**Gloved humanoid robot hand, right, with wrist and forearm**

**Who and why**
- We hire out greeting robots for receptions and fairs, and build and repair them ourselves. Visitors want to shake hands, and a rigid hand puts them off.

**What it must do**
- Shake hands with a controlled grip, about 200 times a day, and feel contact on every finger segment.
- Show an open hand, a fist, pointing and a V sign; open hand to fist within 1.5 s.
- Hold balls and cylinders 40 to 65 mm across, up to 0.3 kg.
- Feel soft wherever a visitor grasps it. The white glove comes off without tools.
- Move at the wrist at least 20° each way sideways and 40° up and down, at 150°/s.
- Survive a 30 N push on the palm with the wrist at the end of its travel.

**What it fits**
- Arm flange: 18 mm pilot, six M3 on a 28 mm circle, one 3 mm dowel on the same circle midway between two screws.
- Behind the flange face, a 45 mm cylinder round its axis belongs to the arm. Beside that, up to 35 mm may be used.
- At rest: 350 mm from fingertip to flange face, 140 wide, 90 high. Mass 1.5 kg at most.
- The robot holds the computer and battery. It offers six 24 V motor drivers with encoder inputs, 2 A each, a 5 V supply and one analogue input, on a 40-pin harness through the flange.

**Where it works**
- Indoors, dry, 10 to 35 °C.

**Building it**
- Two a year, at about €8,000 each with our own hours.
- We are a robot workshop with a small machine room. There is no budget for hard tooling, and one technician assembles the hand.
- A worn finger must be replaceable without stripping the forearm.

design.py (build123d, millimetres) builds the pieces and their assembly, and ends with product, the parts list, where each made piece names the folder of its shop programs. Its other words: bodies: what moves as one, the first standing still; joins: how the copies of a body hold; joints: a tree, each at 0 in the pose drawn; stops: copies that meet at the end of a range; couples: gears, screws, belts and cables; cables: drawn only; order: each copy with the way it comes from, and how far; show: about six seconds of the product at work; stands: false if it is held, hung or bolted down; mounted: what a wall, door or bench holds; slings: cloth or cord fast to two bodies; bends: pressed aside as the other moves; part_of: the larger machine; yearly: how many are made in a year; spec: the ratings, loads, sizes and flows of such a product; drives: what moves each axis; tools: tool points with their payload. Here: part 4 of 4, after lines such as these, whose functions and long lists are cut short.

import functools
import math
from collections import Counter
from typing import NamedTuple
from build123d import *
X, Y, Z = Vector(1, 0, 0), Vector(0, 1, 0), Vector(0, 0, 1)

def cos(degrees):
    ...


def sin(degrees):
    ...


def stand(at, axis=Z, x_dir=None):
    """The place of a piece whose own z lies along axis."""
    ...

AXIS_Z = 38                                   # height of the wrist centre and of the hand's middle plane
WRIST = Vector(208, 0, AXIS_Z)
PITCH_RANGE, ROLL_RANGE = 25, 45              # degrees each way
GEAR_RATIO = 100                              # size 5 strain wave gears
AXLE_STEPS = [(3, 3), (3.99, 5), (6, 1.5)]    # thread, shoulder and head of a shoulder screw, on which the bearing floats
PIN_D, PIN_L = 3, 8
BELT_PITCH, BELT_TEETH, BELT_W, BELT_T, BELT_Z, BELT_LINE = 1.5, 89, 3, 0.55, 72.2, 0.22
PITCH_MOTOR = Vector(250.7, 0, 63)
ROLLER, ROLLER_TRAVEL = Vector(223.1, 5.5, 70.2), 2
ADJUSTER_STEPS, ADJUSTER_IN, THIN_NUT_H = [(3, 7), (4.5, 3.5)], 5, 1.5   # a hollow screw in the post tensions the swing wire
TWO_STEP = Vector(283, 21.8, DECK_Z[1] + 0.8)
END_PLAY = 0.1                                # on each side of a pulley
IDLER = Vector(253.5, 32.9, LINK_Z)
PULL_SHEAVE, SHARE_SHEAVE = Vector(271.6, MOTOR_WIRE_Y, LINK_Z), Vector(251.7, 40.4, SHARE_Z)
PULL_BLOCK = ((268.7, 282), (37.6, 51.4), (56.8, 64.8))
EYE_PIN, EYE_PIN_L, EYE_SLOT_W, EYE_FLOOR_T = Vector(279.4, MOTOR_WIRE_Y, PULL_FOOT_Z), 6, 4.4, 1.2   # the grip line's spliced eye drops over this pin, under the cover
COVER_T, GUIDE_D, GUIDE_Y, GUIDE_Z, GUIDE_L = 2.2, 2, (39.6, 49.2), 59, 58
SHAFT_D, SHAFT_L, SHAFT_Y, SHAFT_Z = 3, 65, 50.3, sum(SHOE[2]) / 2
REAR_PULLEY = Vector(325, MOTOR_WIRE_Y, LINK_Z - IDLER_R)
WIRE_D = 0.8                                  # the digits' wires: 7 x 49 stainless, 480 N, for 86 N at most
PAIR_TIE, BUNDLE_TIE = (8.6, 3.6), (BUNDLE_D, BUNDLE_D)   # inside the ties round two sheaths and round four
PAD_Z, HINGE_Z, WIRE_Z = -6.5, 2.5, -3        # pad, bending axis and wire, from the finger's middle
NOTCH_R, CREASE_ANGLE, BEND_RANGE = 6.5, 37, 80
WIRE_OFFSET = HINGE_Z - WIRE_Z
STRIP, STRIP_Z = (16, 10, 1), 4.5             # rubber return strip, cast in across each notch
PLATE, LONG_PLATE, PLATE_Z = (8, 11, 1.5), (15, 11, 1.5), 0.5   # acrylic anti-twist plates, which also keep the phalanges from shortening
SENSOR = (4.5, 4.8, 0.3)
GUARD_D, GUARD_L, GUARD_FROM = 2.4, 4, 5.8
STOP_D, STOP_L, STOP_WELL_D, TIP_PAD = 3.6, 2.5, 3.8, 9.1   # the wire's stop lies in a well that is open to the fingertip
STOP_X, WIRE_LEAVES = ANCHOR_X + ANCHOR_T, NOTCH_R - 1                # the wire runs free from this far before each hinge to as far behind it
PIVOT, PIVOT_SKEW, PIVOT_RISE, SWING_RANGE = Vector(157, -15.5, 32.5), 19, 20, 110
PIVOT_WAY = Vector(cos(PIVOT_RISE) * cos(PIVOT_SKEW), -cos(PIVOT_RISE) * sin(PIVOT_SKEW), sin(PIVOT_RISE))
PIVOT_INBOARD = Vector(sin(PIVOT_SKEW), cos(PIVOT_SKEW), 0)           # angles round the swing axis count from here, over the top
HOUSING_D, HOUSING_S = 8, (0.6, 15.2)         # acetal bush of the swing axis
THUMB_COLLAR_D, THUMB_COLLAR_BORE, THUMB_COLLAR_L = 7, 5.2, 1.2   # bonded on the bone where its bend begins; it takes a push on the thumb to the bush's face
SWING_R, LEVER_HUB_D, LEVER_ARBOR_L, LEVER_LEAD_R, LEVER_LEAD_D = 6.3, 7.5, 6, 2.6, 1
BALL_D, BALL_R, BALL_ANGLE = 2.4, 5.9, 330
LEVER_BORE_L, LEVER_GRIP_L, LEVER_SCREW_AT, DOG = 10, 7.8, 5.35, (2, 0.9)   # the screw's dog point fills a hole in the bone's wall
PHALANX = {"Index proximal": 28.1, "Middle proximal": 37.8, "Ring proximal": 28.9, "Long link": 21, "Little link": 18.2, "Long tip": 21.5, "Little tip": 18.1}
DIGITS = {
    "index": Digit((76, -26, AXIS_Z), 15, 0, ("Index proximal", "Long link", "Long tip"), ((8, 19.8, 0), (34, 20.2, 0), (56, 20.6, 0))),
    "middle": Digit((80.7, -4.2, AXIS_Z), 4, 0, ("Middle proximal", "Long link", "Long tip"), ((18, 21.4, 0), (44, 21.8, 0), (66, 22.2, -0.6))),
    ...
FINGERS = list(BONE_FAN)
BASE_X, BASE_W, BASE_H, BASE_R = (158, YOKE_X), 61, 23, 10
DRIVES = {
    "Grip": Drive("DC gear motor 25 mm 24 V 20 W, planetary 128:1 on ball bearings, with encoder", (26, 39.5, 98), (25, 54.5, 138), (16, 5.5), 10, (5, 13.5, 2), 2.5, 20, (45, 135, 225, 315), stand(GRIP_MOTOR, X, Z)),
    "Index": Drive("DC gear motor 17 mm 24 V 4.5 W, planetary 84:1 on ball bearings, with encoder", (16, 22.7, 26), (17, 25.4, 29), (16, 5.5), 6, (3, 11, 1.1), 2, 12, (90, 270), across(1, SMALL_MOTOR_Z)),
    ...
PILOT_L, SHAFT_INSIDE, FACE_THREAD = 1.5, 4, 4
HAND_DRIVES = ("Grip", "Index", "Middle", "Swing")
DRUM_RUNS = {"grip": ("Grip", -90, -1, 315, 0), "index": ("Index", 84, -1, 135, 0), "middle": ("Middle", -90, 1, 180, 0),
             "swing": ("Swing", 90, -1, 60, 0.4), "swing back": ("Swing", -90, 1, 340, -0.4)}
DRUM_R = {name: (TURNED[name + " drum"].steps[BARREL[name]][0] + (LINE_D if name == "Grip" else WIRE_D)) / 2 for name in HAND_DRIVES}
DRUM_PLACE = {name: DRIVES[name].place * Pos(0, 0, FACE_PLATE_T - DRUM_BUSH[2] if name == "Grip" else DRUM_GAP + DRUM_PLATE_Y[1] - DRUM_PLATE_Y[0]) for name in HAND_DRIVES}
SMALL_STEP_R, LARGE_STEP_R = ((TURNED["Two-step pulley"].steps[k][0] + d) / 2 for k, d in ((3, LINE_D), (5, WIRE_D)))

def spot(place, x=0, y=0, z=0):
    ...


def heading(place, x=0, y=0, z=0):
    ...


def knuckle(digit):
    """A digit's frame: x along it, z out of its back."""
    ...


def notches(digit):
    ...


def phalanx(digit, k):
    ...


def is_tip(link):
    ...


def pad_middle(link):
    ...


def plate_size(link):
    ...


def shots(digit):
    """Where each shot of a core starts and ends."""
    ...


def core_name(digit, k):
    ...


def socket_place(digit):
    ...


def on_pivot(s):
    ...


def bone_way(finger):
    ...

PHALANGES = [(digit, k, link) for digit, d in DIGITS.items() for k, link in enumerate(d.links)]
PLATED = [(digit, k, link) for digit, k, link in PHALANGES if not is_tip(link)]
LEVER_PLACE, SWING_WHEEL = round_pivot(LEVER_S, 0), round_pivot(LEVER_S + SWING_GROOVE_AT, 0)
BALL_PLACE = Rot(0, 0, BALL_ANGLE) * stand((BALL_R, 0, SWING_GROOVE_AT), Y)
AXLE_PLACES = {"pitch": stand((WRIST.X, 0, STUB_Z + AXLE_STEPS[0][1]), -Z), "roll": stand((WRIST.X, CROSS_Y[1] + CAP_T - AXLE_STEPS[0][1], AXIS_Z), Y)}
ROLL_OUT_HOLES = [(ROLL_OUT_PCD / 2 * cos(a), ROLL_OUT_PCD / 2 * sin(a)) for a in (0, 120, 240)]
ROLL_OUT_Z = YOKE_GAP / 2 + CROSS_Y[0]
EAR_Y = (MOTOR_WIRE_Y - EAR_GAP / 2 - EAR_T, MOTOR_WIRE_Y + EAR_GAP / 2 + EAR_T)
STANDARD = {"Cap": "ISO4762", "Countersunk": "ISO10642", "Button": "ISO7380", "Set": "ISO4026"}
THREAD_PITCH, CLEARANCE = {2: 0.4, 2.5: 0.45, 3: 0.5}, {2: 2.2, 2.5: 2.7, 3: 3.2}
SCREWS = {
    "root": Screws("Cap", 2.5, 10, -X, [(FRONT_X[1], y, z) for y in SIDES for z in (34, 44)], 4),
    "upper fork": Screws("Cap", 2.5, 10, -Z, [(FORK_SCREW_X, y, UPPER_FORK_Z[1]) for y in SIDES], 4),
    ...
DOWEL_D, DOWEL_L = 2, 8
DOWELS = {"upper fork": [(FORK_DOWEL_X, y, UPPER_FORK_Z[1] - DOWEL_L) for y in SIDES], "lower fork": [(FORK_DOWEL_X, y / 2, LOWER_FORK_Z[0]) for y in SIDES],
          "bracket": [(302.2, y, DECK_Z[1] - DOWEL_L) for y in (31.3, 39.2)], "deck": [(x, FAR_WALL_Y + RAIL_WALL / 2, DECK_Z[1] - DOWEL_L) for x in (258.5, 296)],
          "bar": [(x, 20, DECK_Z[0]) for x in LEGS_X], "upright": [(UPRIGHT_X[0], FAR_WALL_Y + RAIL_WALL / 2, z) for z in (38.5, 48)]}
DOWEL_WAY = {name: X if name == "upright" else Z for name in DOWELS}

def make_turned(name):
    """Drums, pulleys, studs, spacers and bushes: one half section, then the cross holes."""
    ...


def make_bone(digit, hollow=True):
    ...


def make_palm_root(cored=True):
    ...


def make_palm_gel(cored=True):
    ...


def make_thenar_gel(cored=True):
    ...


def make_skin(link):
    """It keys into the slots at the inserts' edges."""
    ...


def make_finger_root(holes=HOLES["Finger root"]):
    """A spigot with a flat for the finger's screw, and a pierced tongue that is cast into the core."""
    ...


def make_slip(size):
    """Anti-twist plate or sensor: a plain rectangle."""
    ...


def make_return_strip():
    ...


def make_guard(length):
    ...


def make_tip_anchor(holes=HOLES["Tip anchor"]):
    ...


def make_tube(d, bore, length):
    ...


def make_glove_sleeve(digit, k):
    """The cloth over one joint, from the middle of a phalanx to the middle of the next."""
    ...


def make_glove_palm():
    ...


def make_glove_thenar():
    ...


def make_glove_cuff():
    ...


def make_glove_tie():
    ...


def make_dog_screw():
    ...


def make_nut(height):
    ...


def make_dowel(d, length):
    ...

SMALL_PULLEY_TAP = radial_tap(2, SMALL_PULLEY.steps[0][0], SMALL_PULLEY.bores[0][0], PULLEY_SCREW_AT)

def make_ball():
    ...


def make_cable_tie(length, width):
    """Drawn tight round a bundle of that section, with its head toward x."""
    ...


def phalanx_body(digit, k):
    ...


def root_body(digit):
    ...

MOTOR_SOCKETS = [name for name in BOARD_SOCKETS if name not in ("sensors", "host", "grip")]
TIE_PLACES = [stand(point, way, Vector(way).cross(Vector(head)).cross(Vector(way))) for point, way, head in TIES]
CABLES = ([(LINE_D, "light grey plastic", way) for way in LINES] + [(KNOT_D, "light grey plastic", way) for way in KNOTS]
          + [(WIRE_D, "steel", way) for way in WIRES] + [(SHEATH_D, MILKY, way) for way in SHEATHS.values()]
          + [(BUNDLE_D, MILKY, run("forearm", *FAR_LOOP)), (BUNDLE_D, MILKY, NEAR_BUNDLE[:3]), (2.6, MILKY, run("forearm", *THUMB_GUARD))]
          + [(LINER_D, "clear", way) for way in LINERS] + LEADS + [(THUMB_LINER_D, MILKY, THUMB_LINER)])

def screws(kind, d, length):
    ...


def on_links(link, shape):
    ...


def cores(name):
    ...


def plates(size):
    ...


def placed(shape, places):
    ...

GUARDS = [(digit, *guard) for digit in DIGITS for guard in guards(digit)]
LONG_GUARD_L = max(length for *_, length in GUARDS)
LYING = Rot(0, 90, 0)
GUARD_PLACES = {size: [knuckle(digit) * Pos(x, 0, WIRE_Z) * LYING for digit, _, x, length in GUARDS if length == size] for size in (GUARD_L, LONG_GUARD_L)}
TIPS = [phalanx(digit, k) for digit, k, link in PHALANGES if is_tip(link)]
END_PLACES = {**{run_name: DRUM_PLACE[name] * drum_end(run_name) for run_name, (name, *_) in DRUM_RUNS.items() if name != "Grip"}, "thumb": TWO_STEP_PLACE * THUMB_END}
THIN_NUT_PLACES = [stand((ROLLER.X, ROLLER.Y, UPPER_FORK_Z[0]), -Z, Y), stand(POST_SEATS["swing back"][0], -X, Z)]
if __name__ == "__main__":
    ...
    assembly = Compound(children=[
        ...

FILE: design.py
        Location() * make_bone("little"),  # Little bone-1
        Location() * make_bone("thumb"),  # Thumb bone-1
        *placed(make_turned("Knuckle socket"), [socket_place(finger) for finger in FINGERS]),  # Knuckle socket
        socket_place("thumb") * make_turned("Thumb socket"),  # Thumb socket-1
        stand(on_pivot(HOUSING_S[0]), PIVOT_WAY) * make_turned("Thumb housing"),  # Thumb housing-1
        stand(on_pivot(HOUSING_S[0] - END_PLAY - THUMB_COLLAR_L), PIVOT_WAY) * make_turned("Thumb collar"),  # Thumb collar-1
        LEVER_PLACE * make_turned("Thumb lever"),  # Thumb lever-1
        LEVER_PLACE * BALL_PLACE * make_ball(),  # Swaged ball-1
        Location() * make_palm_root(),  # Palm root-1
        Location() * make_palm_gel(),  # Palm gel-1
        Location() * make_thenar_gel(),  # Thenar gel-1
        *placed(make_finger_root(), [knuckle(digit) for digit in DIGITS]),  # Finger root
        *cores("Index proximal core"),  # Index proximal core
        *cores("Middle proximal core"),  # Middle proximal core
        *cores("Ring proximal core"),  # Ring proximal core
        *cores("Little proximal core"),  # Little proximal core
        *cores("Thumb proximal core"),  # Thumb proximal core
        *cores("Long link core"),  # Long link core
        *cores("Little link core"),  # Little link core
        *cores("Long tip core"),  # Long tip core
        *cores("Little tip core"),  # Little tip core
        *on_links("Index proximal", make_skin("Index proximal")),  # Index proximal skin
        *on_links("Middle proximal", make_skin("Middle proximal")),  # Middle proximal skin
        *on_links("Ring proximal", make_skin("Ring proximal")),  # Ring proximal skin
        *on_links("Long link", make_skin("Long link")),  # Long link skin
        *on_links("Little link", make_skin("Little link")),  # Little link skin
        *on_links("Long tip", make_skin("Long tip")),  # Long tip skin
        *on_links("Little tip", make_skin("Little tip")),  # Little tip skin
        *plates(PLATE),  # Anti-twist plate
        *plates(LONG_PLATE),  # Long anti-twist plate
        *placed(make_slip(SENSOR), [phalanx(digit, k) * Pos(pad_middle(link), 0, PAD_Z) for digit, k, link in PHALANGES]),  # Force sensor
        *placed(make_return_strip(), [phalanx(digit, k) * Pos(0, 0, STRIP_Z) for digit, k, _ in PHALANGES]),  # Return strip
        *placed(make_guard(GUARD_L), GUARD_PLACES[GUARD_L]),  # Tear guard
        *placed(make_guard(LONG_GUARD_L), GUARD_PLACES[LONG_GUARD_L]),  # Long tear guard
        *placed(make_tube(STOP_D, WIRE_D + 0.1, STOP_L), [tip * Pos(STOP_X, 0, WIRE_Z) * LYING for tip in TIPS]),  # Wire stop
        *placed(make_tip_anchor(), TIPS),  # Tip anchor
        Location() * make_glove_palm(),  # Glove palm-1
        Location() * make_glove_thenar(),  # Glove thenar-1
        Location() * make_glove_cuff(),  # Glove cuff-1
        Location() * make_glove_tie(),  # Glove tie-1
        knuckle("index") * make_glove_sleeve("index", 0),  # Glove index 1-1
        knuckle("index") * make_glove_sleeve("index", 1),  # Glove index 2-1
        knuckle("index") * make_glove_sleeve("index", 2),  # Glove index 3-1
        knuckle("middle") * make_glove_sleeve("middle", 0),  # Glove middle 1-1
        knuckle("middle") * make_glove_sleeve("middle", 1),  # Glove middle 2-1
        knuckle("middle") * make_glove_sleeve("middle", 2),  # Glove middle 3-1
        knuckle("ring") * make_glove_sleeve("ring", 0),  # Glove ring 1-1
        knuckle("ring") * make_glove_sleeve("ring", 1),  # Glove ring 2-1
        knuckle("ring") * make_glove_sleeve("ring", 2),  # Glove ring 3-1
        knuckle("little") * make_glove_sleeve("little", 0),  # Glove little 1-1
        knuckle("little") * make_glove_sleeve("little", 1),  # Glove little 2-1
        knuckle("little") * make_glove_sleeve("little", 2),  # Glove little 3-1
        knuckle("thumb") * make_glove_sleeve("thumb", 0),  # Glove thumb 1-1
        knuckle("thumb") * make_glove_sleeve("thumb", 1),  # Glove thumb 2-1
        *placed(make_cable_tie(*PAIR_TIE), TIE_PLACES[:3]),  # Cable tie
        TIE_PLACES[3] * make_cable_tie(*BUNDLE_TIE),  # Bundle tie-1
        *placed(make_dowel(DOWEL_D, DOWEL_L), [stand(p, DOWEL_WAY[name]) for name, spots in DOWELS.items() for p in spots]),  # Dowel
        Pos(PULL_SHEAVE.X, PULL_SHEAVE.Y, PULL_BLOCK[2][1] + COVER_T - 10) * make_dowel(3, 10),  # Sheave pin-1
        stand((REAR_PULLEY.X, EAR_Y[0], REAR_PULLEY.Z), -Y, X) * make_nut(2.4),  # Nut M3-1
        *placed(make_nut(THIN_NUT_H), THIN_NUT_PLACES),  # Thin nut M3
        *screws("Button", 3, 6),  # Button screw M3x6
        *screws("Button", 3, 20),  # Button screw M3x20
        *screws("Cap", 2, 4),  # Cap screw M2x4
        *screws("Cap", 2, 8),  # Cap screw M2x8
        *screws("Cap", 2, 10),  # Cap screw M2x10
        *screws("Cap", 2.5, 6),  # Cap screw M2.5x6
        *screws("Cap", 2.5, 8),  # Cap screw M2.5x8
        *screws("Cap", 2.5, 10),  # Cap screw M2.5x10
        *screws("Cap", 2.5, 16),  # Cap screw M2.5x16
        *screws("Cap", 3, 20),  # Cap screw M3x20
        *screws("Countersunk", 2, 5),  # Countersunk screw M2x5
        *screws("Countersunk", 2, 6),  # Countersunk screw M2x6
        *screws("Countersunk", 2, 8),  # Countersunk screw M2x8
        *screws("Countersunk", 2.5, 8),  # Countersunk screw M2.5x8
        *screws("Countersunk", 2.5, 10),  # Countersunk screw M2.5x10
        stand(SCREWS["lever"].spots[0], -SCREWS["lever"].way) * make_dog_screw(),  # Dog-point screw M3x4-1
        *screws("Set", 2, 2.5),  # Set screw M2x2.5
        *screws("Set", 2, 3),  # Set screw M2x3
        *screws("Set", 2, 4),  # Set screw M2x4
        *screws("Set", 2.5, 3),  # Set screw M2.5x3
        *screws("Set", 2.5, 4),  # Set screw M2.5x4
        *screws("Set", 3, 3),  # Set screw M3x3
    ])


# ------------------------------------------------------------------ the product
def copies(piece, count):
    return [f"{piece}-{k + 1}" for k in range(count)]


def numbered(keyed_pieces):
    """The copies that belong to each key, counted in the order of the assembly."""
    seen, names = Counter(), {}
    for key, piece in keyed_pieces:
        seen[piece] += 1
        names.setdefault(key, []).append(f"{piece}-{seen[piece]}")
    return names


SCREW = numbered((name, s.piece) for name, s in SCREWS.items() for _ in s.spots)
DOWEL = numbered((name, "Dowel") for name, spots in DOWELS.items() for _ in spots)
GUARD = {guard: names[0] for guard, names in numbered((guard, "Tear guard" if guard[3] == GUARD_L else "Long tear guard") for guard in GUARDS).items()}
CORE, SKIN, PAD_SENSOR, RETURN_STRIP = ({key: names[0] for key, names in numbered(((digit, k), piece.format(core_name(digit, k), link)) for digit, k, link in PHALANGES).items()}
                                        for piece in ("{0}", "{1} skin", "Force sensor", "Return strip"))
FINGER_ROOT, WIRE_STOP, TIP_ANCHOR = (dict(zip(DIGITS, copies(piece, len(DIGITS)))) for piece in ("Finger root", "Wire stop", "Tip anchor"))
STIFFENER = {key: names[0] for key, names in numbered(((digit, k), "Anti-twist plate" if plate_size(link) == PLATE else "Long anti-twist plate") for digit, k, link in PLATED).items()}
STIFFENER.update({(digit, len(d.links) - 1): TIP_ANCHOR[digit] for digit, d in DIGITS.items()})
KNUCKLE_SOCKET = {**dict(zip(FINGERS, copies("Knuckle socket", len(FINGERS)))), "thumb": "Thumb socket-1"}
AXLE, END_SLEEVE = (dict(zip(places, copies(piece, len(places)))) for places, piece in ((AXLE_PLACES, "Axle screw"), (END_PLACES, "End sleeve")))
IDLER_BUSH, PULL_BUSH, SHARE_BUSH, *SHOE_BUSHES = copies("Small bush", 5)
BONE = {digit: f"{digit.capitalize()} bone-1" for digit in DIGITS}
SLEEVE = {(digit, k): f"Glove {phalanx_body(digit, k)}-1" for digit, k, _ in PHALANGES}


def guards_in(digit, k):
    """Those of one phalanx."""
    return [name for (owner, link, *_), name in GUARD.items() if (owner, link) == (digit, k)]


def cast_in(digit, k):
    """All that lies in one shot of a core, or reaches into it."""
    start, end = shots(digit)[k]
    return [RETURN_STRIP[digit, k], STIFFENER[digit, k], STIFFENER[digit, k - 1] if k else FINGER_ROOT[digit],
            *[name for (owner, _, x, length), name in GUARD.items() if owner == digit and start < x + length and x < end]]


def sleeves_on(name):
    return [END_SLEEVE[run_name] for run_name, (owner, *_) in DRUM_RUNS.items() if owner == name and run_name in END_SLEEVE]


def made(material, finish, *names, **more):
    return {name: {"folder": name.lower().replace(" ", "_").replace("-", "_"), "material": material, "finish": finish, **more} for name in names}


def bought(label, parts, **more):
    """parts: the name of each piece of the unit, with its finish and its grams."""
    return {name: {"bought": label, "finish": finish, **({"grams": grams} if grams else {}), **more} for name, (finish, grams) in parts.items()}


def thread(d, mouth, way, depth):
    return {"male": False, "d": d, "pitch": THREAD_PITCH[d], "from": list(Vector(mouth)), "to": list(Vector(mouth) + way * depth)}


def drive_pieces(name):
    drive = DRIVES[name]
    parts = {name + " motor": ("steel" if name == "Pitch" else "black plastic", drive.motor[2]), name + " shaft": ("steel", 0)}
    if drive.gearhead:
        parts[name + " gearhead"] = ("steel", drive.gearhead[2])
    pieces = bought(drive.label, parts)
    pieces[name + (" gearhead" if drive.gearhead else " motor")]["threads"] = [thread(drive.screw, hole, -Z, FACE_THREAD) for hole in drive.holes]
    return pieces


def bearing_pieces(name, label, finish="steel"):
    return bought(label, {name + " inner ring": (finish, 0), name + " outer ring": (finish, 0)})


def drive_parts(name):
    return [f"{name} {part}-1" for part in ("gearhead", "motor", "shaft")[0 if DRIVES[name].gearhead else 1:]]


ALUMINIUM, GEL, CLOTH = "aluminium 6061-T6", "#efe9df plastic", ("#f1efe9 fabric", 0)
MILLED = ["Front plate", "Rear plate", "Near rail", "Far rail", "Drum plate", "Sheath post", "Upright", "Deck", "Pulley bar", "Rear bracket", "Face plate", "Pull block", "Pull cover",
          "Share block", "Share cover", "Motor steady", "Root block", "Upper fork", "Lower fork", "Motor shelf", "Wrist cross", "Cross cap", "Palm base", "Finger root", "Tip anchor"]
DARK_SCREWS = [SCREWS[name].piece for name in ("pitch gear", "roller", "pull cover", "bracket flush")]
PIECES = {
    **made(ALUMINIUM, "aluminium", *MILLED, "Index drum", "Middle drum", "Swing drum", "Belt pulley", "Knuckle socket", "Thumb socket", "Thumb lever", "Roller spacer",
           *[f"{f.capitalize()} bone" for f in FINGERS]),
    **made("aluminium 5052-H32", "aluminium", "Yoke"),
    **made("aluminium 7075-T6", "aluminium", "Two-step pulley"),
    **made("stainless steel 303", "stainless steel", "Grip drum", "Rear pulley", "Pulley sleeve"),
    **made("alloy steel 42CrMo4", "steel", "Stud", "Share stud"),
    **made("stainless steel 304", "stainless steel", "Thumb bone", "Guide rod"),
    **made("brass C360", "brass", "Sheave", "Return idler"),
    **made("acetal (POM)", "white plastic", "Thumb housing"),
    **made("FR4", "green plastic", "Board"),
    # Both are cold-curing liquid grades: Shore A 40 for the cores and the palm's root, a gel of Shore 00-30 for what covers them.
    **made("silicone", "#dfe3e0 plastic", "Palm root", *dict.fromkeys(core_name(digit, k) for digit, k, _ in PHALANGES)),
    **made("silicone", GEL, "Palm gel", "Thenar gel", *[link + " skin" for link in PHALANX]),
    **made("acrylic", "clear", "Anti-twist plate", "Long anti-twist plate"),
    **made("rubber", "black rubber", "Return strip"),
    **made("stainless steel 303", "stainless steel", "Thumb collar"),
    **{piece: entry for name in DRIVES for piece, entry in drive_pieces(name).items()},
    **bought("strain wave gearbox size 5, 100:1, input and output shaft", {"Pitch gear": ("aluminium", 22), "Pitch output": ("steel", 7), "Pitch generator": ("steel", 4)}),
    **bought("strain wave gearbox size 5, 100:1, motor mount and output flange", {"Roll gear": ("aluminium", 20), "Roll generator": ("steel", 4)}),
    **bought("strain wave gearbox size 5, 100:1, motor mount and output flange", {"Roll output": ("steel", 7)}, threads=[thread(2, (*hole, ROLL_OUT_Z), -Z, FACE_THREAD) for hole in ROLL_OUT_HOLES]),
    **bought("flanged timing pulley, 16 teeth, 1.5 mm pitch, bore 2", {"Motor pulley": ("aluminium", 0)}, material=ALUMINIUM,
             threads=[thread(2, SMALL_PULLEY_TAP.at, SMALL_PULLEY_TAP.way, SMALL_PULLEY_TAP.depth)]),
    **bought(f"toothed belt, {BELT_TEETH} teeth, 1.5 mm pitch, 3 wide", {"Belt": ("#4a4642 rubber", 0)}, material="rubber"),
    **bearing_pieces("Roller", "BEARING 623", "blackened steel"),
    **bought("PTFE-lined bush 3 x 4.5 x 3", {"Small bush": ("steel", 0)}, material="steel DC01"),
    **bought("PTFE-lined bush 5 x 7 x 5", {"Large bush": ("steel", 0)}, material="steel DC01"),
    **bought("PTFE-lined bush 8 x 10 x 3", {"Drum bush": ("steel", 0)}, material="steel DC01"),
    **bought(f"hardened and ground shaft {SHAFT_D} g6 x {SHAFT_L}", {"Shoe shaft": ("steel", 0)}, material="hardened shaft steel"),
    **bearing_pieces("Wrist", "flanged ball bearing MF104ZZ 4 x 10 x 4"),
    **bearing_pieces("Journal", "flanged ball bearing MF84ZZ 4 x 8 x 3"),
    **bearing_pieces("Lower journal", "flanged ball bearing MF104ZZ 4 x 10 x 4"),   # bears 272 N at rest, and carries 202 at most
    **bought("low-head shoulder screw 4 x 5, thread M3 x 3", {"Axle screw": ("stainless steel", 0)}, material="stainless steel 304",
             threads=[{**thread(3, (0, 0, AXLE_STEPS[0][1]), -Z, AXLE_STEPS[0][1]), "male": True}]),
    **bought("dog-point set screw ISO 4028 M3 x 4", {SCREWS["lever"].piece: ("blackened steel", 0)}, material="alloy steel 42CrMo4",
             threads=[{**thread(3, (0, 0, 0), -Z, SCREWS["lever"].length - DOG[1]), "male": True}]),
    **bought("knitted cotton glove", {name[:-2]: CLOTH for name in ["Glove palm-1", "Glove thenar-1", "Glove cuff-1", *SLEEVE.values()]}, material="fabric"),
    **bought("elastic cotton band", {"Glove tie": CLOTH}, material="fabric"),
    **bought("cable tie 2.5 x 100", {"Cable tie": ("white plastic", 0)}, material="PA6", flexible=True),
    **bought("cable tie 2.5 x 100, round four sheaths", {"Bundle tie": ("white plastic", 0)}, material="PA6", flexible=True),
    **bought("film force sensor 5 mm, 20 N", {"Force sensor": ("black plastic", 0)}, material="PET"),
    **bought("heat-shrink tube 2.4", {"Tear guard": ("black plastic", 0)}, material="TPE"),
    **bought("heat-shrink tube 2.4, cut longer", {"Long tear guard": ("black plastic", 0)}, material="TPE"),
    **bought("crimp stop for 0.8 mm wire rope", {"Wire stop": ("copper", 0)}, material="copper"),
    **bought("swaged end sleeve 2 x 3 for 0.8 mm wire rope", {"End sleeve": ("stainless steel", 0)}, material="stainless steel 304"),
    **bought("swaged ball 2.4 for 0.8 mm wire rope", {"Swaged ball": ("stainless steel", 0)}, material="stainless steel 304"),
    **bought("crimp ferrule 2.8 x 7 for 1 mm line", {"Ferrule": ("aluminium", 0)}, material=ALUMINIUM),
    **bought("cable adjuster M3 x 7 for 3.2 mm sheath", {"Adjuster": ("steel", 0)}, material="brass C360",
             threads=[{**thread(3, (0, 0, ADJUSTER_STEPS[0][1]), -Z, ADJUSTER_STEPS[0][1]), "male": True}]),
    **bought("JST SH plug, 6 ways", {"Motor plug": ("white plastic", 0)}, material="PA6"),
    **bought("JST PH plug, 2 ways, 2 A", {"Grip plug": ("white plastic", 0)}, material="PA6"),
    **bought("JST SH plug, 15 ways", {"Sensor plug": ("white plastic", 0)}, material="PA6"),
    **bought("nylon spacer 6 x 3.2 x 1", {"Board spacer": ("white plastic", 0)}, material="PA6"),
    "Dowel": {"bought": f"ISO2338 {DOWEL_D}x{DOWEL_L}"},
    "Eye pin": {"bought": f"ISO2338 {DOWEL_D}x{EYE_PIN_L}"},
    "Pilot pin": {"bought": f"ISO2338 {PIN_D}x{PIN_L}"},
    "Sheave pin": {"bought": "ISO2338 3x10"},
    "Nut M3": {"bought": "ISO4032 M3"},
    "Thin nut M3": {"bought": "ISO4035 M3"},
    **{s.piece: {"bought": f"{STANDARD[s.kind]} M{s.d:g}x{s.length:g}", "finish": "blackened steel" if s.piece in DARK_SCREWS else "stainless steel"}
       for s in SCREWS.values() if s.kind in STANDARD},
}


def digit_copies(digit):
    return [BONE[digit], KNUCKLE_SOCKET[digit], FINGER_ROOT[digit], *guards_in(digit, -1), *SCREW[digit]]


BODIES = {
    "forearm": ["Front plate-1"],
    "cross": ["Wrist cross-1", "Cross cap-1", "Pitch output-1", "Roll gear-1", "Roll motor-1", "Bundle tie-1", *copies("Wrist inner ring", 2),
              *AXLE.values(), *[c for name in ("pitch hub", "roll motor", "roll gear", "cross cap") for c in SCREW[name]]],
    "hand": ["Palm base-1", "Yoke-1", "Roll output-1", "Wrist outer ring-2", "Thumb housing-1", "Palm root-1", "Palm gel-1",
             "Glove palm-1", "Glove cuff-1", "Glove tie-1", "Cable tie-3", "Pilot pin-1", *SCREW["roll flange"], *SCREW["palm"], *SCREW["housing"], *[c for finger in FINGERS for c in digit_copies(finger)]],
    "thumb base": [*digit_copies("thumb"), "Thumb collar-1", "Thumb lever-1", "Thenar gel-1", "Glove thenar-1", "Swaged ball-1", *SCREW["lever"]],
    **{phalanx_body(digit, k): [*[part[digit, k] for part in (CORE, SKIN, STIFFENER, PAD_SENSOR, RETURN_STRIP, SLEEVE)], *guards_in(digit, k), *[WIRE_STOP[digit]] * is_tip(link)]
       for digit, k, link in PHALANGES},
    **{name.lower() + " drum": [name + " drum-1", name + " shaft-1", *sleeves_on(name), *SCREW[name + " drum"]] for name in HAND_DRIVES},
    "pull block": ["Pull block-1", "Pull cover-1", "Sheave pin-1", "Eye pin-1", "Ferrule-1", *SCREW["pull cover"]],
    "share block": ["Share block-1", "Share cover-1", "Share stud-1", *SHOE_BUSHES, *SCREW["share cover"]],
    "pull sheave": ["Sheave-1", PULL_BUSH],
    "share sheave": ["Sheave-2", SHARE_BUSH],
    "two-step pulley": ["Two-step pulley-1", END_SLEEVE["thumb"], "Journal inner ring-1", "Lower journal inner ring-1"],
    "return idler": ["Return idler-1", IDLER_BUSH],
    "rear pulley": ["Rear pulley-1", "Large bush-1"],
    "pitch input": ["Belt pulley-1", "Pitch generator-1", *SCREW["big pulley"]],
    "pitch rotor": ["Motor pulley-1", "Pitch shaft-1", *SCREW["small pulley"]],
    "belt roller": ["Roller outer ring-1"],
    "roll rotor": ["Roll generator-1", "Roll shaft-1"],
}


def nearer(digit, k):
    """The body that a phalanx grows from."""
    return phalanx_body(digit, k - 1) if k else root_body(digit)


DOWELS_IN = {"upper fork": "Root block-1", "lower fork": "Root block-1", "bracket": "Rear bracket-1", "deck": "Far rail-1", "bar": "Deck-1", "upright": "Far rail-1"}
JOINS = [
    *[[CORE[digit, k], CORE[digit, k - 1], "overmould"] for digit, k, _ in PHALANGES if k],
    *[[CORE[digit, k], insert, "overmould"] for digit, k, _ in PHALANGES for insert in cast_in(digit, k)],
    *[[SKIN[digit, k], part[digit, k], "overmould"] for digit, k, _ in PHALANGES for part in (CORE, PAD_SENSOR, STIFFENER)],
    *[[SKIN[digit, k - 1], CORE[digit, k], "overmould"] for digit, k, _ in PHALANGES if k],
    *[[BONE[finger], "Palm base-1", "glue"] for finger in FINGERS],
    *[[KNUCKLE_SOCKET[digit], BONE[digit], "glue"] for digit in DIGITS],
    *[[cast, BONE[finger], "overmould"] for finger in FINGERS for cast in ("Palm root-1", "Palm gel-1")],
    ["Palm gel-1", "Palm root-1", "overmould"], ["Thenar gel-1", BONE["thumb"], "overmould"], ["Thumb housing-1", "Palm base-1", "press"],
    ["Glove tie-1", "Glove cuff-1", "sew"], ["Thumb collar-1", BONE["thumb"], "glue"], ["Thumb lever-1", BONE["thumb"], "glue"], ["Pilot pin-1", "Yoke-1", "press"],
    *[[guide, seat_, "glue"] for guide in copies("Guide rod", 2) for seat_ in ("Upright-1", "Deck-1")], ["Shoe shaft-1", "Upright-1", "glue"],
    *[[dowel, DOWELS_IN[name], "press"] for name in DOWELS for dowel in DOWEL[name]],
    ["Stud-1", "Deck-1", "press"], ["Share stud-1", "Share block-1", "press"], ["Sheave pin-1", "Pull block-1", "press"], ["Eye pin-1", "Pull block-1", "press"],
    [IDLER_BUSH, "Return idler-1", "press"], [PULL_BUSH, "Sheave-1", "press"], [SHARE_BUSH, "Sheave-2", "press"],
    ["Large bush-1", "Rear pulley-1", "press"], ["Drum bush-1", "Face plate-1", "press"], *[[bush, "Share block-1", "press"] for bush in SHOE_BUSHES],
    ["Wrist outer ring-1", "Lower fork-1", "press"], ["Wrist outer ring-2", "Yoke-1", "press"],
    ["Lower journal outer ring-1", "Deck-1", "glue"], ["Journal outer ring-1", "Pulley bar-1", "press"],
    ["Lower journal inner ring-1", "Two-step pulley-1", "press"],
]


def hinge(name, on, at, axis, moves=None, **more):
    return {"name": name, "type": "hinge", "on": on, "moves": moves or name, "at": list(at), "axis": list(axis), **more}


def slide(name, at, travel):
    return {"name": name, "type": "slide", "on": "forearm", "moves": name, "at": list(at), "axis": [1, 0, 0], "range": [0, round(travel * BEND_RANGE, 1)]}


# Millimetres of wire for one degree, over the whole range. The wire spans each notch as a chord: 9.6 a notch, 28.9 a finger.
NOTCH_PULL = 2 * (WIRE_LEAVES * (1 - cos(BEND_RANGE / 2)) + WIRE_OFFSET * sin(BEND_RANGE / 2)) / BEND_RANGE
FINGER_PULL, THUMB_PULL = (NOTCH_PULL * len(DIGITS[digit].links) for digit in ("ring", "thumb"))
PULL_BLOCK_PULL = (FINGER_PULL + THUMB_PULL * SMALL_STEP_R / LARGE_STEP_R) / 2
SWING_PULL = math.radians(SWING_R)

JOINTS = [
    hinge("wrist pitch", "forearm", WRIST, Z, "cross", range=[-PITCH_RANGE, PITCH_RANGE]),
    hinge("wrist roll", "cross", WRIST, Y, "hand", range=[-ROLL_RANGE, ROLL_RANGE]),
    hinge("thumb swing", "hand", PIVOT, PIVOT_WAY, "thumb base", range=[0, SWING_RANGE]),
    *[hinge(phalanx_body(digit, k), nearer(digit, k), spot(phalanx(digit, k), z=HINGE_Z), heading(knuckle(digit), y=1), range=[0, BEND_RANGE], flexes=CORE[digit, k],
            **({"after": {"thumb swing": SWING_RANGE}} if (digit, k) == ("ring", 0) else {}))
      for digit, k, _ in PHALANGES],
    *[hinge(name.lower() + " drum", "forearm", DRUM_PLACE[name].position, heading(DRUM_PLACE[name], z=DRUM_RUNS[name.lower()][2])) for name in HAND_DRIVES],
    slide("share block", SHARE_SHEAVE, FINGER_PULL),
    slide("pull block", PULL_SHEAVE, PULL_BLOCK_PULL),
    hinge("pull sheave", "pull block", PULL_SHEAVE, Z),
    hinge("share sheave", "share block", SHARE_SHEAVE, Z),
    hinge("two-step pulley", "forearm", TWO_STEP, -Z),
    hinge("return idler", "forearm", IDLER, Z),
    hinge("rear pulley", "forearm", REAR_PULLEY, Y),
    hinge("pitch input", "forearm", WRIST, Z),
    hinge("pitch rotor", "forearm", PITCH_MOTOR, Z),
    hinge("belt roller", "forearm", ROLLER, Z),
    hinge("roll rotor", "cross", WRIST, Y),
]


def by_wire(follows, drive, ratio):
    return {"follows": follows, "drive": drive, "ratio": round(ratio, 4), "cable": True}


COUPLES = [
    {"follows": "pitch input", "drive": "wrist pitch", "ratio": -GEAR_RATIO, "between": ["Pitch generator-1", "Pitch output-1"], "unit": True},
    {"follows": "pitch rotor", "drive": "pitch input", "between": ["Motor pulley-1", "Belt pulley-1"], "belt": "Belt-1"},
    {"follows": "belt roller", "drive": "pitch input", "between": ["Roller outer ring-1", "Belt pulley-1"], "belt": "Belt-1", "crossed": True},
    {"follows": "roll rotor", "drive": "wrist roll", "ratio": -GEAR_RATIO, "between": ["Roll generator-1", "Roll output-1"], "unit": True},
    *[by_wire(phalanx_body(digit, k), phalanx_body(digit, 0), 1) for digit, k, _ in PHALANGES if k],
    by_wire("little 1", "ring 1", 1),
    by_wire("share block", "ring 1", FINGER_PULL),
    by_wire("pull block", "share block", PULL_BLOCK_PULL / FINGER_PULL),
    by_wire("two-step pulley", "share block", math.degrees(THUMB_PULL / LARGE_STEP_R) / FINGER_PULL),
    by_wire("thumb 1", "two-step pulley", math.radians(LARGE_STEP_R) / THUMB_PULL),
    by_wire("grip drum", "pull block", math.degrees(1 / DRUM_R["Grip"])),
    by_wire("index drum", "index 1", math.degrees(FINGER_PULL / DRUM_R["Index"])),
    by_wire("middle drum", "middle 1", math.degrees(FINGER_PULL / DRUM_R["Middle"])),
    by_wire("swing drum", "thumb swing", math.degrees(SWING_PULL / DRUM_R["Swing"])),
]


def drive_entry(joint, name, rated, peak, speed):
    return {"joint": joint, "by": [drive_parts(name)[0], name + " shaft-1"], "rated": round(rated, 2), "peak": round(peak, 2), "speed": speed}


def wire_drive(joint, name, newtons, pull, speed):
    """The pull at the drum, times all the wire that the joint and its followers take in a radian; the driver allows half as much again for a moment."""
    rated = newtons * math.degrees(pull) / 1000
    return drive_entry(joint, name, rated, 1.5 * rated, speed)


def put(names, way=None, travel=0, **more):
    return {"put": [names] if isinstance(names, str) else list(names), **({"from": list(way), "travel": travel} if way else {}), **more}


def drive_in(*names):
    return [put(SCREW[name], -SCREWS[name].way, SCREWS[name].length + 2) for name in names]


def group(name, *steps):
    return {"group": name, "steps": [step for entry in steps for step in (entry if isinstance(entry, list) else [entry])]}


def rings(name, k):
    return [f"{name} inner ring-{k}", f"{name} outer ring-{k}"]


def mount_drive(name):
    drive = DRIVES[name]
    return [put(drive_parts(name), heading(drive.place, z=-1), drive.shaft[1] + 1), *drive_in(name + " motor" if drive.gearhead else name.lower() + " motor")]


def mount_drum(name):
    return [put(name + " drum-1", heading(DRUM_PLACE[name], z=1), 9), *drive_in(name + " drum"), *[put(sleeve, heading(DRUM_PLACE[name], z=1), 5) for sleeve in sleeves_on(name)]]


def build_digit(digit):
    """The core with what is cast into it, from the tip back; then the sensors with their leads, and the skin."""
    along, sideways, down = (heading(knuckle(digit), *way) for way in ((1, 0, 0), (0, 1, 0), (0, 0, -1)))
    steps, there = [], set()
    for k in reversed(range(len(DIGITS[digit].links))):
        new = [name for name in cast_in(digit, k) if name not in there]
        steps.append(put(CORE[digit, k], -along, 12) if there else put(CORE[digit, k]))
        there.update(new)
        for name in sorted(new, key=lambda name: name == FINGER_ROOT[digit]):
            steps.append(put(name, -along, 8) if name == FINGER_ROOT[digit] else put(name, down, 8) if name in GUARD.values() else put(name, sideways, 16))
    for k, x in enumerate(notches(digit)[:-1]):
        steps += [put(PAD_SENSOR[digit, k], down, 3), put(SKIN[digit, k], along, notches(digit)[-1] - x)]
    return group(digit, steps, put(WIRE_STOP[digit], along, 12))


def toward_tip(digit):
    return heading(knuckle(digit), x=1)


ORDER = [
    *[build_digit(digit) for digit in DIGITS],
    group("thumb bone", put(BONE["thumb"]), put(KNUCKLE_SOCKET["thumb"], toward_tip("thumb"), 8), put("Thenar gel-1", -Y, 25)),
    group("lever", put("Thumb lever-1"), put("Swaged ball-1", heading(LEVER_PLACE, cos(BALL_ANGLE), sin(BALL_ANGLE)), 4)),
    group("yoke", put("Yoke-1"), put(rings("Wrist", 2), Y, 5)),
    group("cross", put("Wrist cross-1"), mount_drive("Roll"), put(["Roll gear-1", "Roll output-1", "Roll generator-1"], -Y, 12), drive_in("roll gear"),
          put("Cross cap-1", Y, 5), drive_in("cross cap")),
    # The palm is cast first; then the thumb, swung down, slides in along its axis, through its collar and into its lever.
    group("hand", put("Palm base-1"), [put(BONE[finger], -bone_way(finger), 10) for finger in FINGERS],
          [put(KNUCKLE_SOCKET[finger], toward_tip(finger), 10) for finger in FINGERS], put("Palm root-1", Z, 12), put("Palm gel-1", Z, 28),
          put("Thumb housing-1", PIVOT_WAY, 16), drive_in("housing"), put("@yoke", PIVOT_WAY, 16), drive_in("palm"), put("@lever", path=[list(PIVOT_INBOARD * 5), [0, 0, 25]]),
          put("Thumb collar-1", path=[list(PIVOT_WAY * -2), [0, 0, -15]]),
          put("@thumb bone", turn={"at": list(PIVOT), "axis": list(PIVOT_WAY), "angle": 97}, path=[list(PIVOT_WAY * -25), [0, 0, -20]]),
          drive_in("lever"),
          [step for digit in DIGITS for step in (put("@" + digit, toward_tip(digit), 12), *drive_in(digit))],
          put("@cross", X, 30), put("Pilot pin-1", -Y, 9), drive_in("roll flange"), put(AXLE["roll"], Y, 9)),
    group("pull sheave", put("Sheave-1"), put(PULL_BUSH, Z, 5)),
    group("share sheave", put("Sheave-2"), put(SHARE_BUSH, Z, 5)),
    group("pull block", put("Pull block-1"), put("Eye pin-1", Z, 6), put("Ferrule-1", X, 5), put("@pull sheave", Z, 6), put("Pull cover-1", Z, 4), drive_in("pull cover"), put("Sheave pin-1", Z, 12)),
    group("share block", put("Share block-1"), put("@share sheave", Z, 4), put("Share stud-1", Z, 8), [put(bush, way, 4) for bush, way in zip(SHOE_BUSHES, (-X, X))],
          put("Share cover-1", Z, 4), drive_in("share cover")),
    group("return idler", put("Return idler-1"), put(IDLER_BUSH, Z, 5)),
    group("rear pulley", put("Rear pulley-1"), put("Large bush-1", Y, 7), put("Pulley sleeve-1", Y, 7)),
    group("two-step pulley", put("Two-step pulley-1"), put(rings("Lower journal", 1), -Z, 5), put(END_SLEEVE["thumb"], Z, 5)),
    group("pulley bar", put("Pulley bar-1"), put(rings("Journal", 1), Z, 5)),
    group("far rail", put("Far rail-1"), put(DOWEL["upright"], -X, 6), put(DOWEL["deck"], Z, 6), put("Motor steady-1", Y, 5), drive_in("steady")),
    group("grip drive", put("Face plate-1"), put("Drum bush-1", X, 5), mount_drive("Grip"), mount_drum("Grip")),
    group("adjuster", put("Adjuster-1"), put("Thin nut M3-2", X, 6)),
    group("finger drives", put("Drum plate-1"), put("Sheath post-1", -Y, 5), drive_in("post", "shell side"), put("@adjuster", -X, 6),
          *[mount_drive(name) + mount_drum(name) for name in HAND_DRIVES[1:]]),
    group("rear bracket", put("Rear bracket-1"), put(DOWEL["bracket"], Z, 6), put("@rear pulley", Z, 16), drive_in("rear pulley", "shell top"), put("Nut M3-1", -Y, 5)),
    group("pitch drive", put("Motor shelf-1"), mount_drive("Pitch"), put("Motor pulley-1", Z, 10), drive_in("small pulley")),
    group("upper fork", put("Upper fork-1"), put(["Pitch gear-1", "Pitch output-1", "Pitch generator-1"], Z, 13), drive_in("pitch gear"),
          put("Roller spacer-1", Z, 3), put(rings("Roller", 1), Z, 3), drive_in("roller"), put("Thin nut M3-1", -Z, 4)),
    put("Front plate-1"), put("Root block-1", -X, 10), *drive_in("root"),
    put("Near rail-1", X, 10), *drive_in("near rail front"), put("Board spacer-1", Y, 3), put("Board spacer-2", Y, 3), put("Board-1", Z, 30), *drive_in("board"),
    put("Upright-1", X, 10), put("@far rail", X, 10), *drive_in("far rail front"),
    put("Deck-1", Z, 15), *drive_in("deck"), put("@return idler", Z, 10), put("Stud-1", Z, 10),
    put("@share block", Y, 16), put("@pull block", Y, 18), put(copies("Guide rod", 2), -X, GUIDE_L + 2),
    put(DOWEL["bar"], Z, 6), put("@two-step pulley", Z, 12), put("@pulley bar", Z, 12), *drive_in("bar foot", "bar front"),
    put("Rear plate-1", X, 10), *drive_in("near rail rear", "far rail rear"),
    put("@finger drives", -Z, 30), *drive_in("drum plate", "drum plate flush"),
    put("@rear bracket", path=[[0, 0, -5], [0, 25, 0]]), *drive_in("bracket", "bracket flush"), put("Shoe shaft-1", -X, SHAFT_L + 2),
    put("@grip drive", X, DRIVES["Grip"].length), *drive_in("face plate"),
    put(DOWEL["lower fork"], -Z, 7), put(DOWEL["upper fork"], Z, 6), put("Lower fork-1", -Z, 6), *drive_in("lower fork"), put(rings("Wrist", 1), Z, 5),
    put("@hand", -X, 40), put(AXLE["pitch"], -Z, 9), put("@upper fork", Z, 20), *drive_in("upper fork", "pitch hub"),
    put("@pitch drive", Z, 45), *drive_in("shelf"), put([*copies("Motor plug", len(MOTOR_SOCKETS)), "Sensor plug-1"], path=[[0, 4, 0], [6, 0, 0], [0, 0, 50]]),
    put("Grip plug-1", path=[[0, 6, 0], [0, 0, 50]]),
    put("Belt pulley-1", Z, 8), *drive_in("big pulley"), put("Belt-1", in_place="wound"), put([*copies("Cable tie", 3), "Bundle tie-1"], in_place="tied"),
    put(["Glove cuff-1", "Glove palm-1", "Glove thenar-1", *SLEEVE.values()], in_place="opened"), put("Glove tie-1", in_place="tied"),
]

product = {
    "name": "Soft humanoid hand with wrist and motor cage",
    "yearly": 2,
    "pieces": PIECES,
    "bodies": BODIES,
    "joins": JOINS,
    "joints": JOINTS,
    "couples": COUPLES,
    "stops": [{"joint": joint, "at": sign * swing, "between": pair} for sign in (-1, 1)
              for joint, swing, pair in (("wrist pitch", PITCH_RANGE, ["Wrist cross-1", "Root block-1"]), ("wrist roll", ROLL_RANGE, ["Cross cap-1", "Yoke-1"]))],
    # At 60 per cent, the pitch motor's 4.9 mN m gives 0.77 N m through belt and gear, and the roll motor's 11 mN m gives 0.66.
    # The gears bear a mean of 0.9 N m and a peak of 1.4.
    "drives": [
        drive_entry("wrist pitch", "Pitch", 0.75, 1.4, 180),
        drive_entry("wrist roll", "Roll", 0.66, 1.4, 300),
        wire_drive("ring 1", "Grip", 4 * 86.1, PULL_BLOCK_PULL, 150),
        wire_drive("index 1", "Index", 50.7, FINGER_PULL, 130),
        wire_drive("middle 1", "Middle", 67.8, FINGER_PULL, 140),
        wire_drive("thumb swing", "Swing", 67.6, SWING_PULL, 230),
    ],
    "tools": [{"on": "Palm gel-1", "at": [95, 0, AXIS_Z - BASE_H / 2], "payload_kg": 0.3}],
    "slings": [*[[SLEEVE[digit, k], nearer(digit, k), phalanx_body(digit, k)] for digit, k, _ in PHALANGES], ["Glove thenar-1", "hand", "thumb base"]],
    "bends": [["Glove cuff-1", part] for part in ("Pitch gear-1", "Upper fork-1", "Lower fork-1", *SCREW["pitch gear"])],
    "cables": [{"d": d, "finish": finish, "through": [[body, list(point), list(way)] for body, point, way in route]} for d, finish, route in CABLES],
    "order": ORDER,
    "show": [
        {"move": {"wrist roll": 20, "wrist pitch": 10}, "seconds": 0.7},
        {"move": {"wrist pitch": -18, "thumb swing": SWING_RANGE}, "seconds": 0.9},
        {"move": {"wrist pitch": 0, "ring 1": 36, "index 1": 36, "middle 1": 36}, "seconds": 0.8},
        {"move": {"wrist roll": -20}, "seconds": 0.7},
        {"move": {"wrist roll": 10, "ring 1": 55, "index 1": 0, "middle 1": 55}, "seconds": 0.8},
        {"move": {"middle 1": 0}, "seconds": 0.6},
        {"move": {"ring 1": 0}, "seconds": 0.7},
        {"move": {"wrist roll": 0, "thumb swing": 0}, "seconds": 0.9},
    ],
    "stands": False,
    "mounted": ["Rear plate-1"],
    "part_of": "humanoid robot",
    "spec": {"grams": 1300, "volts": 24},
}
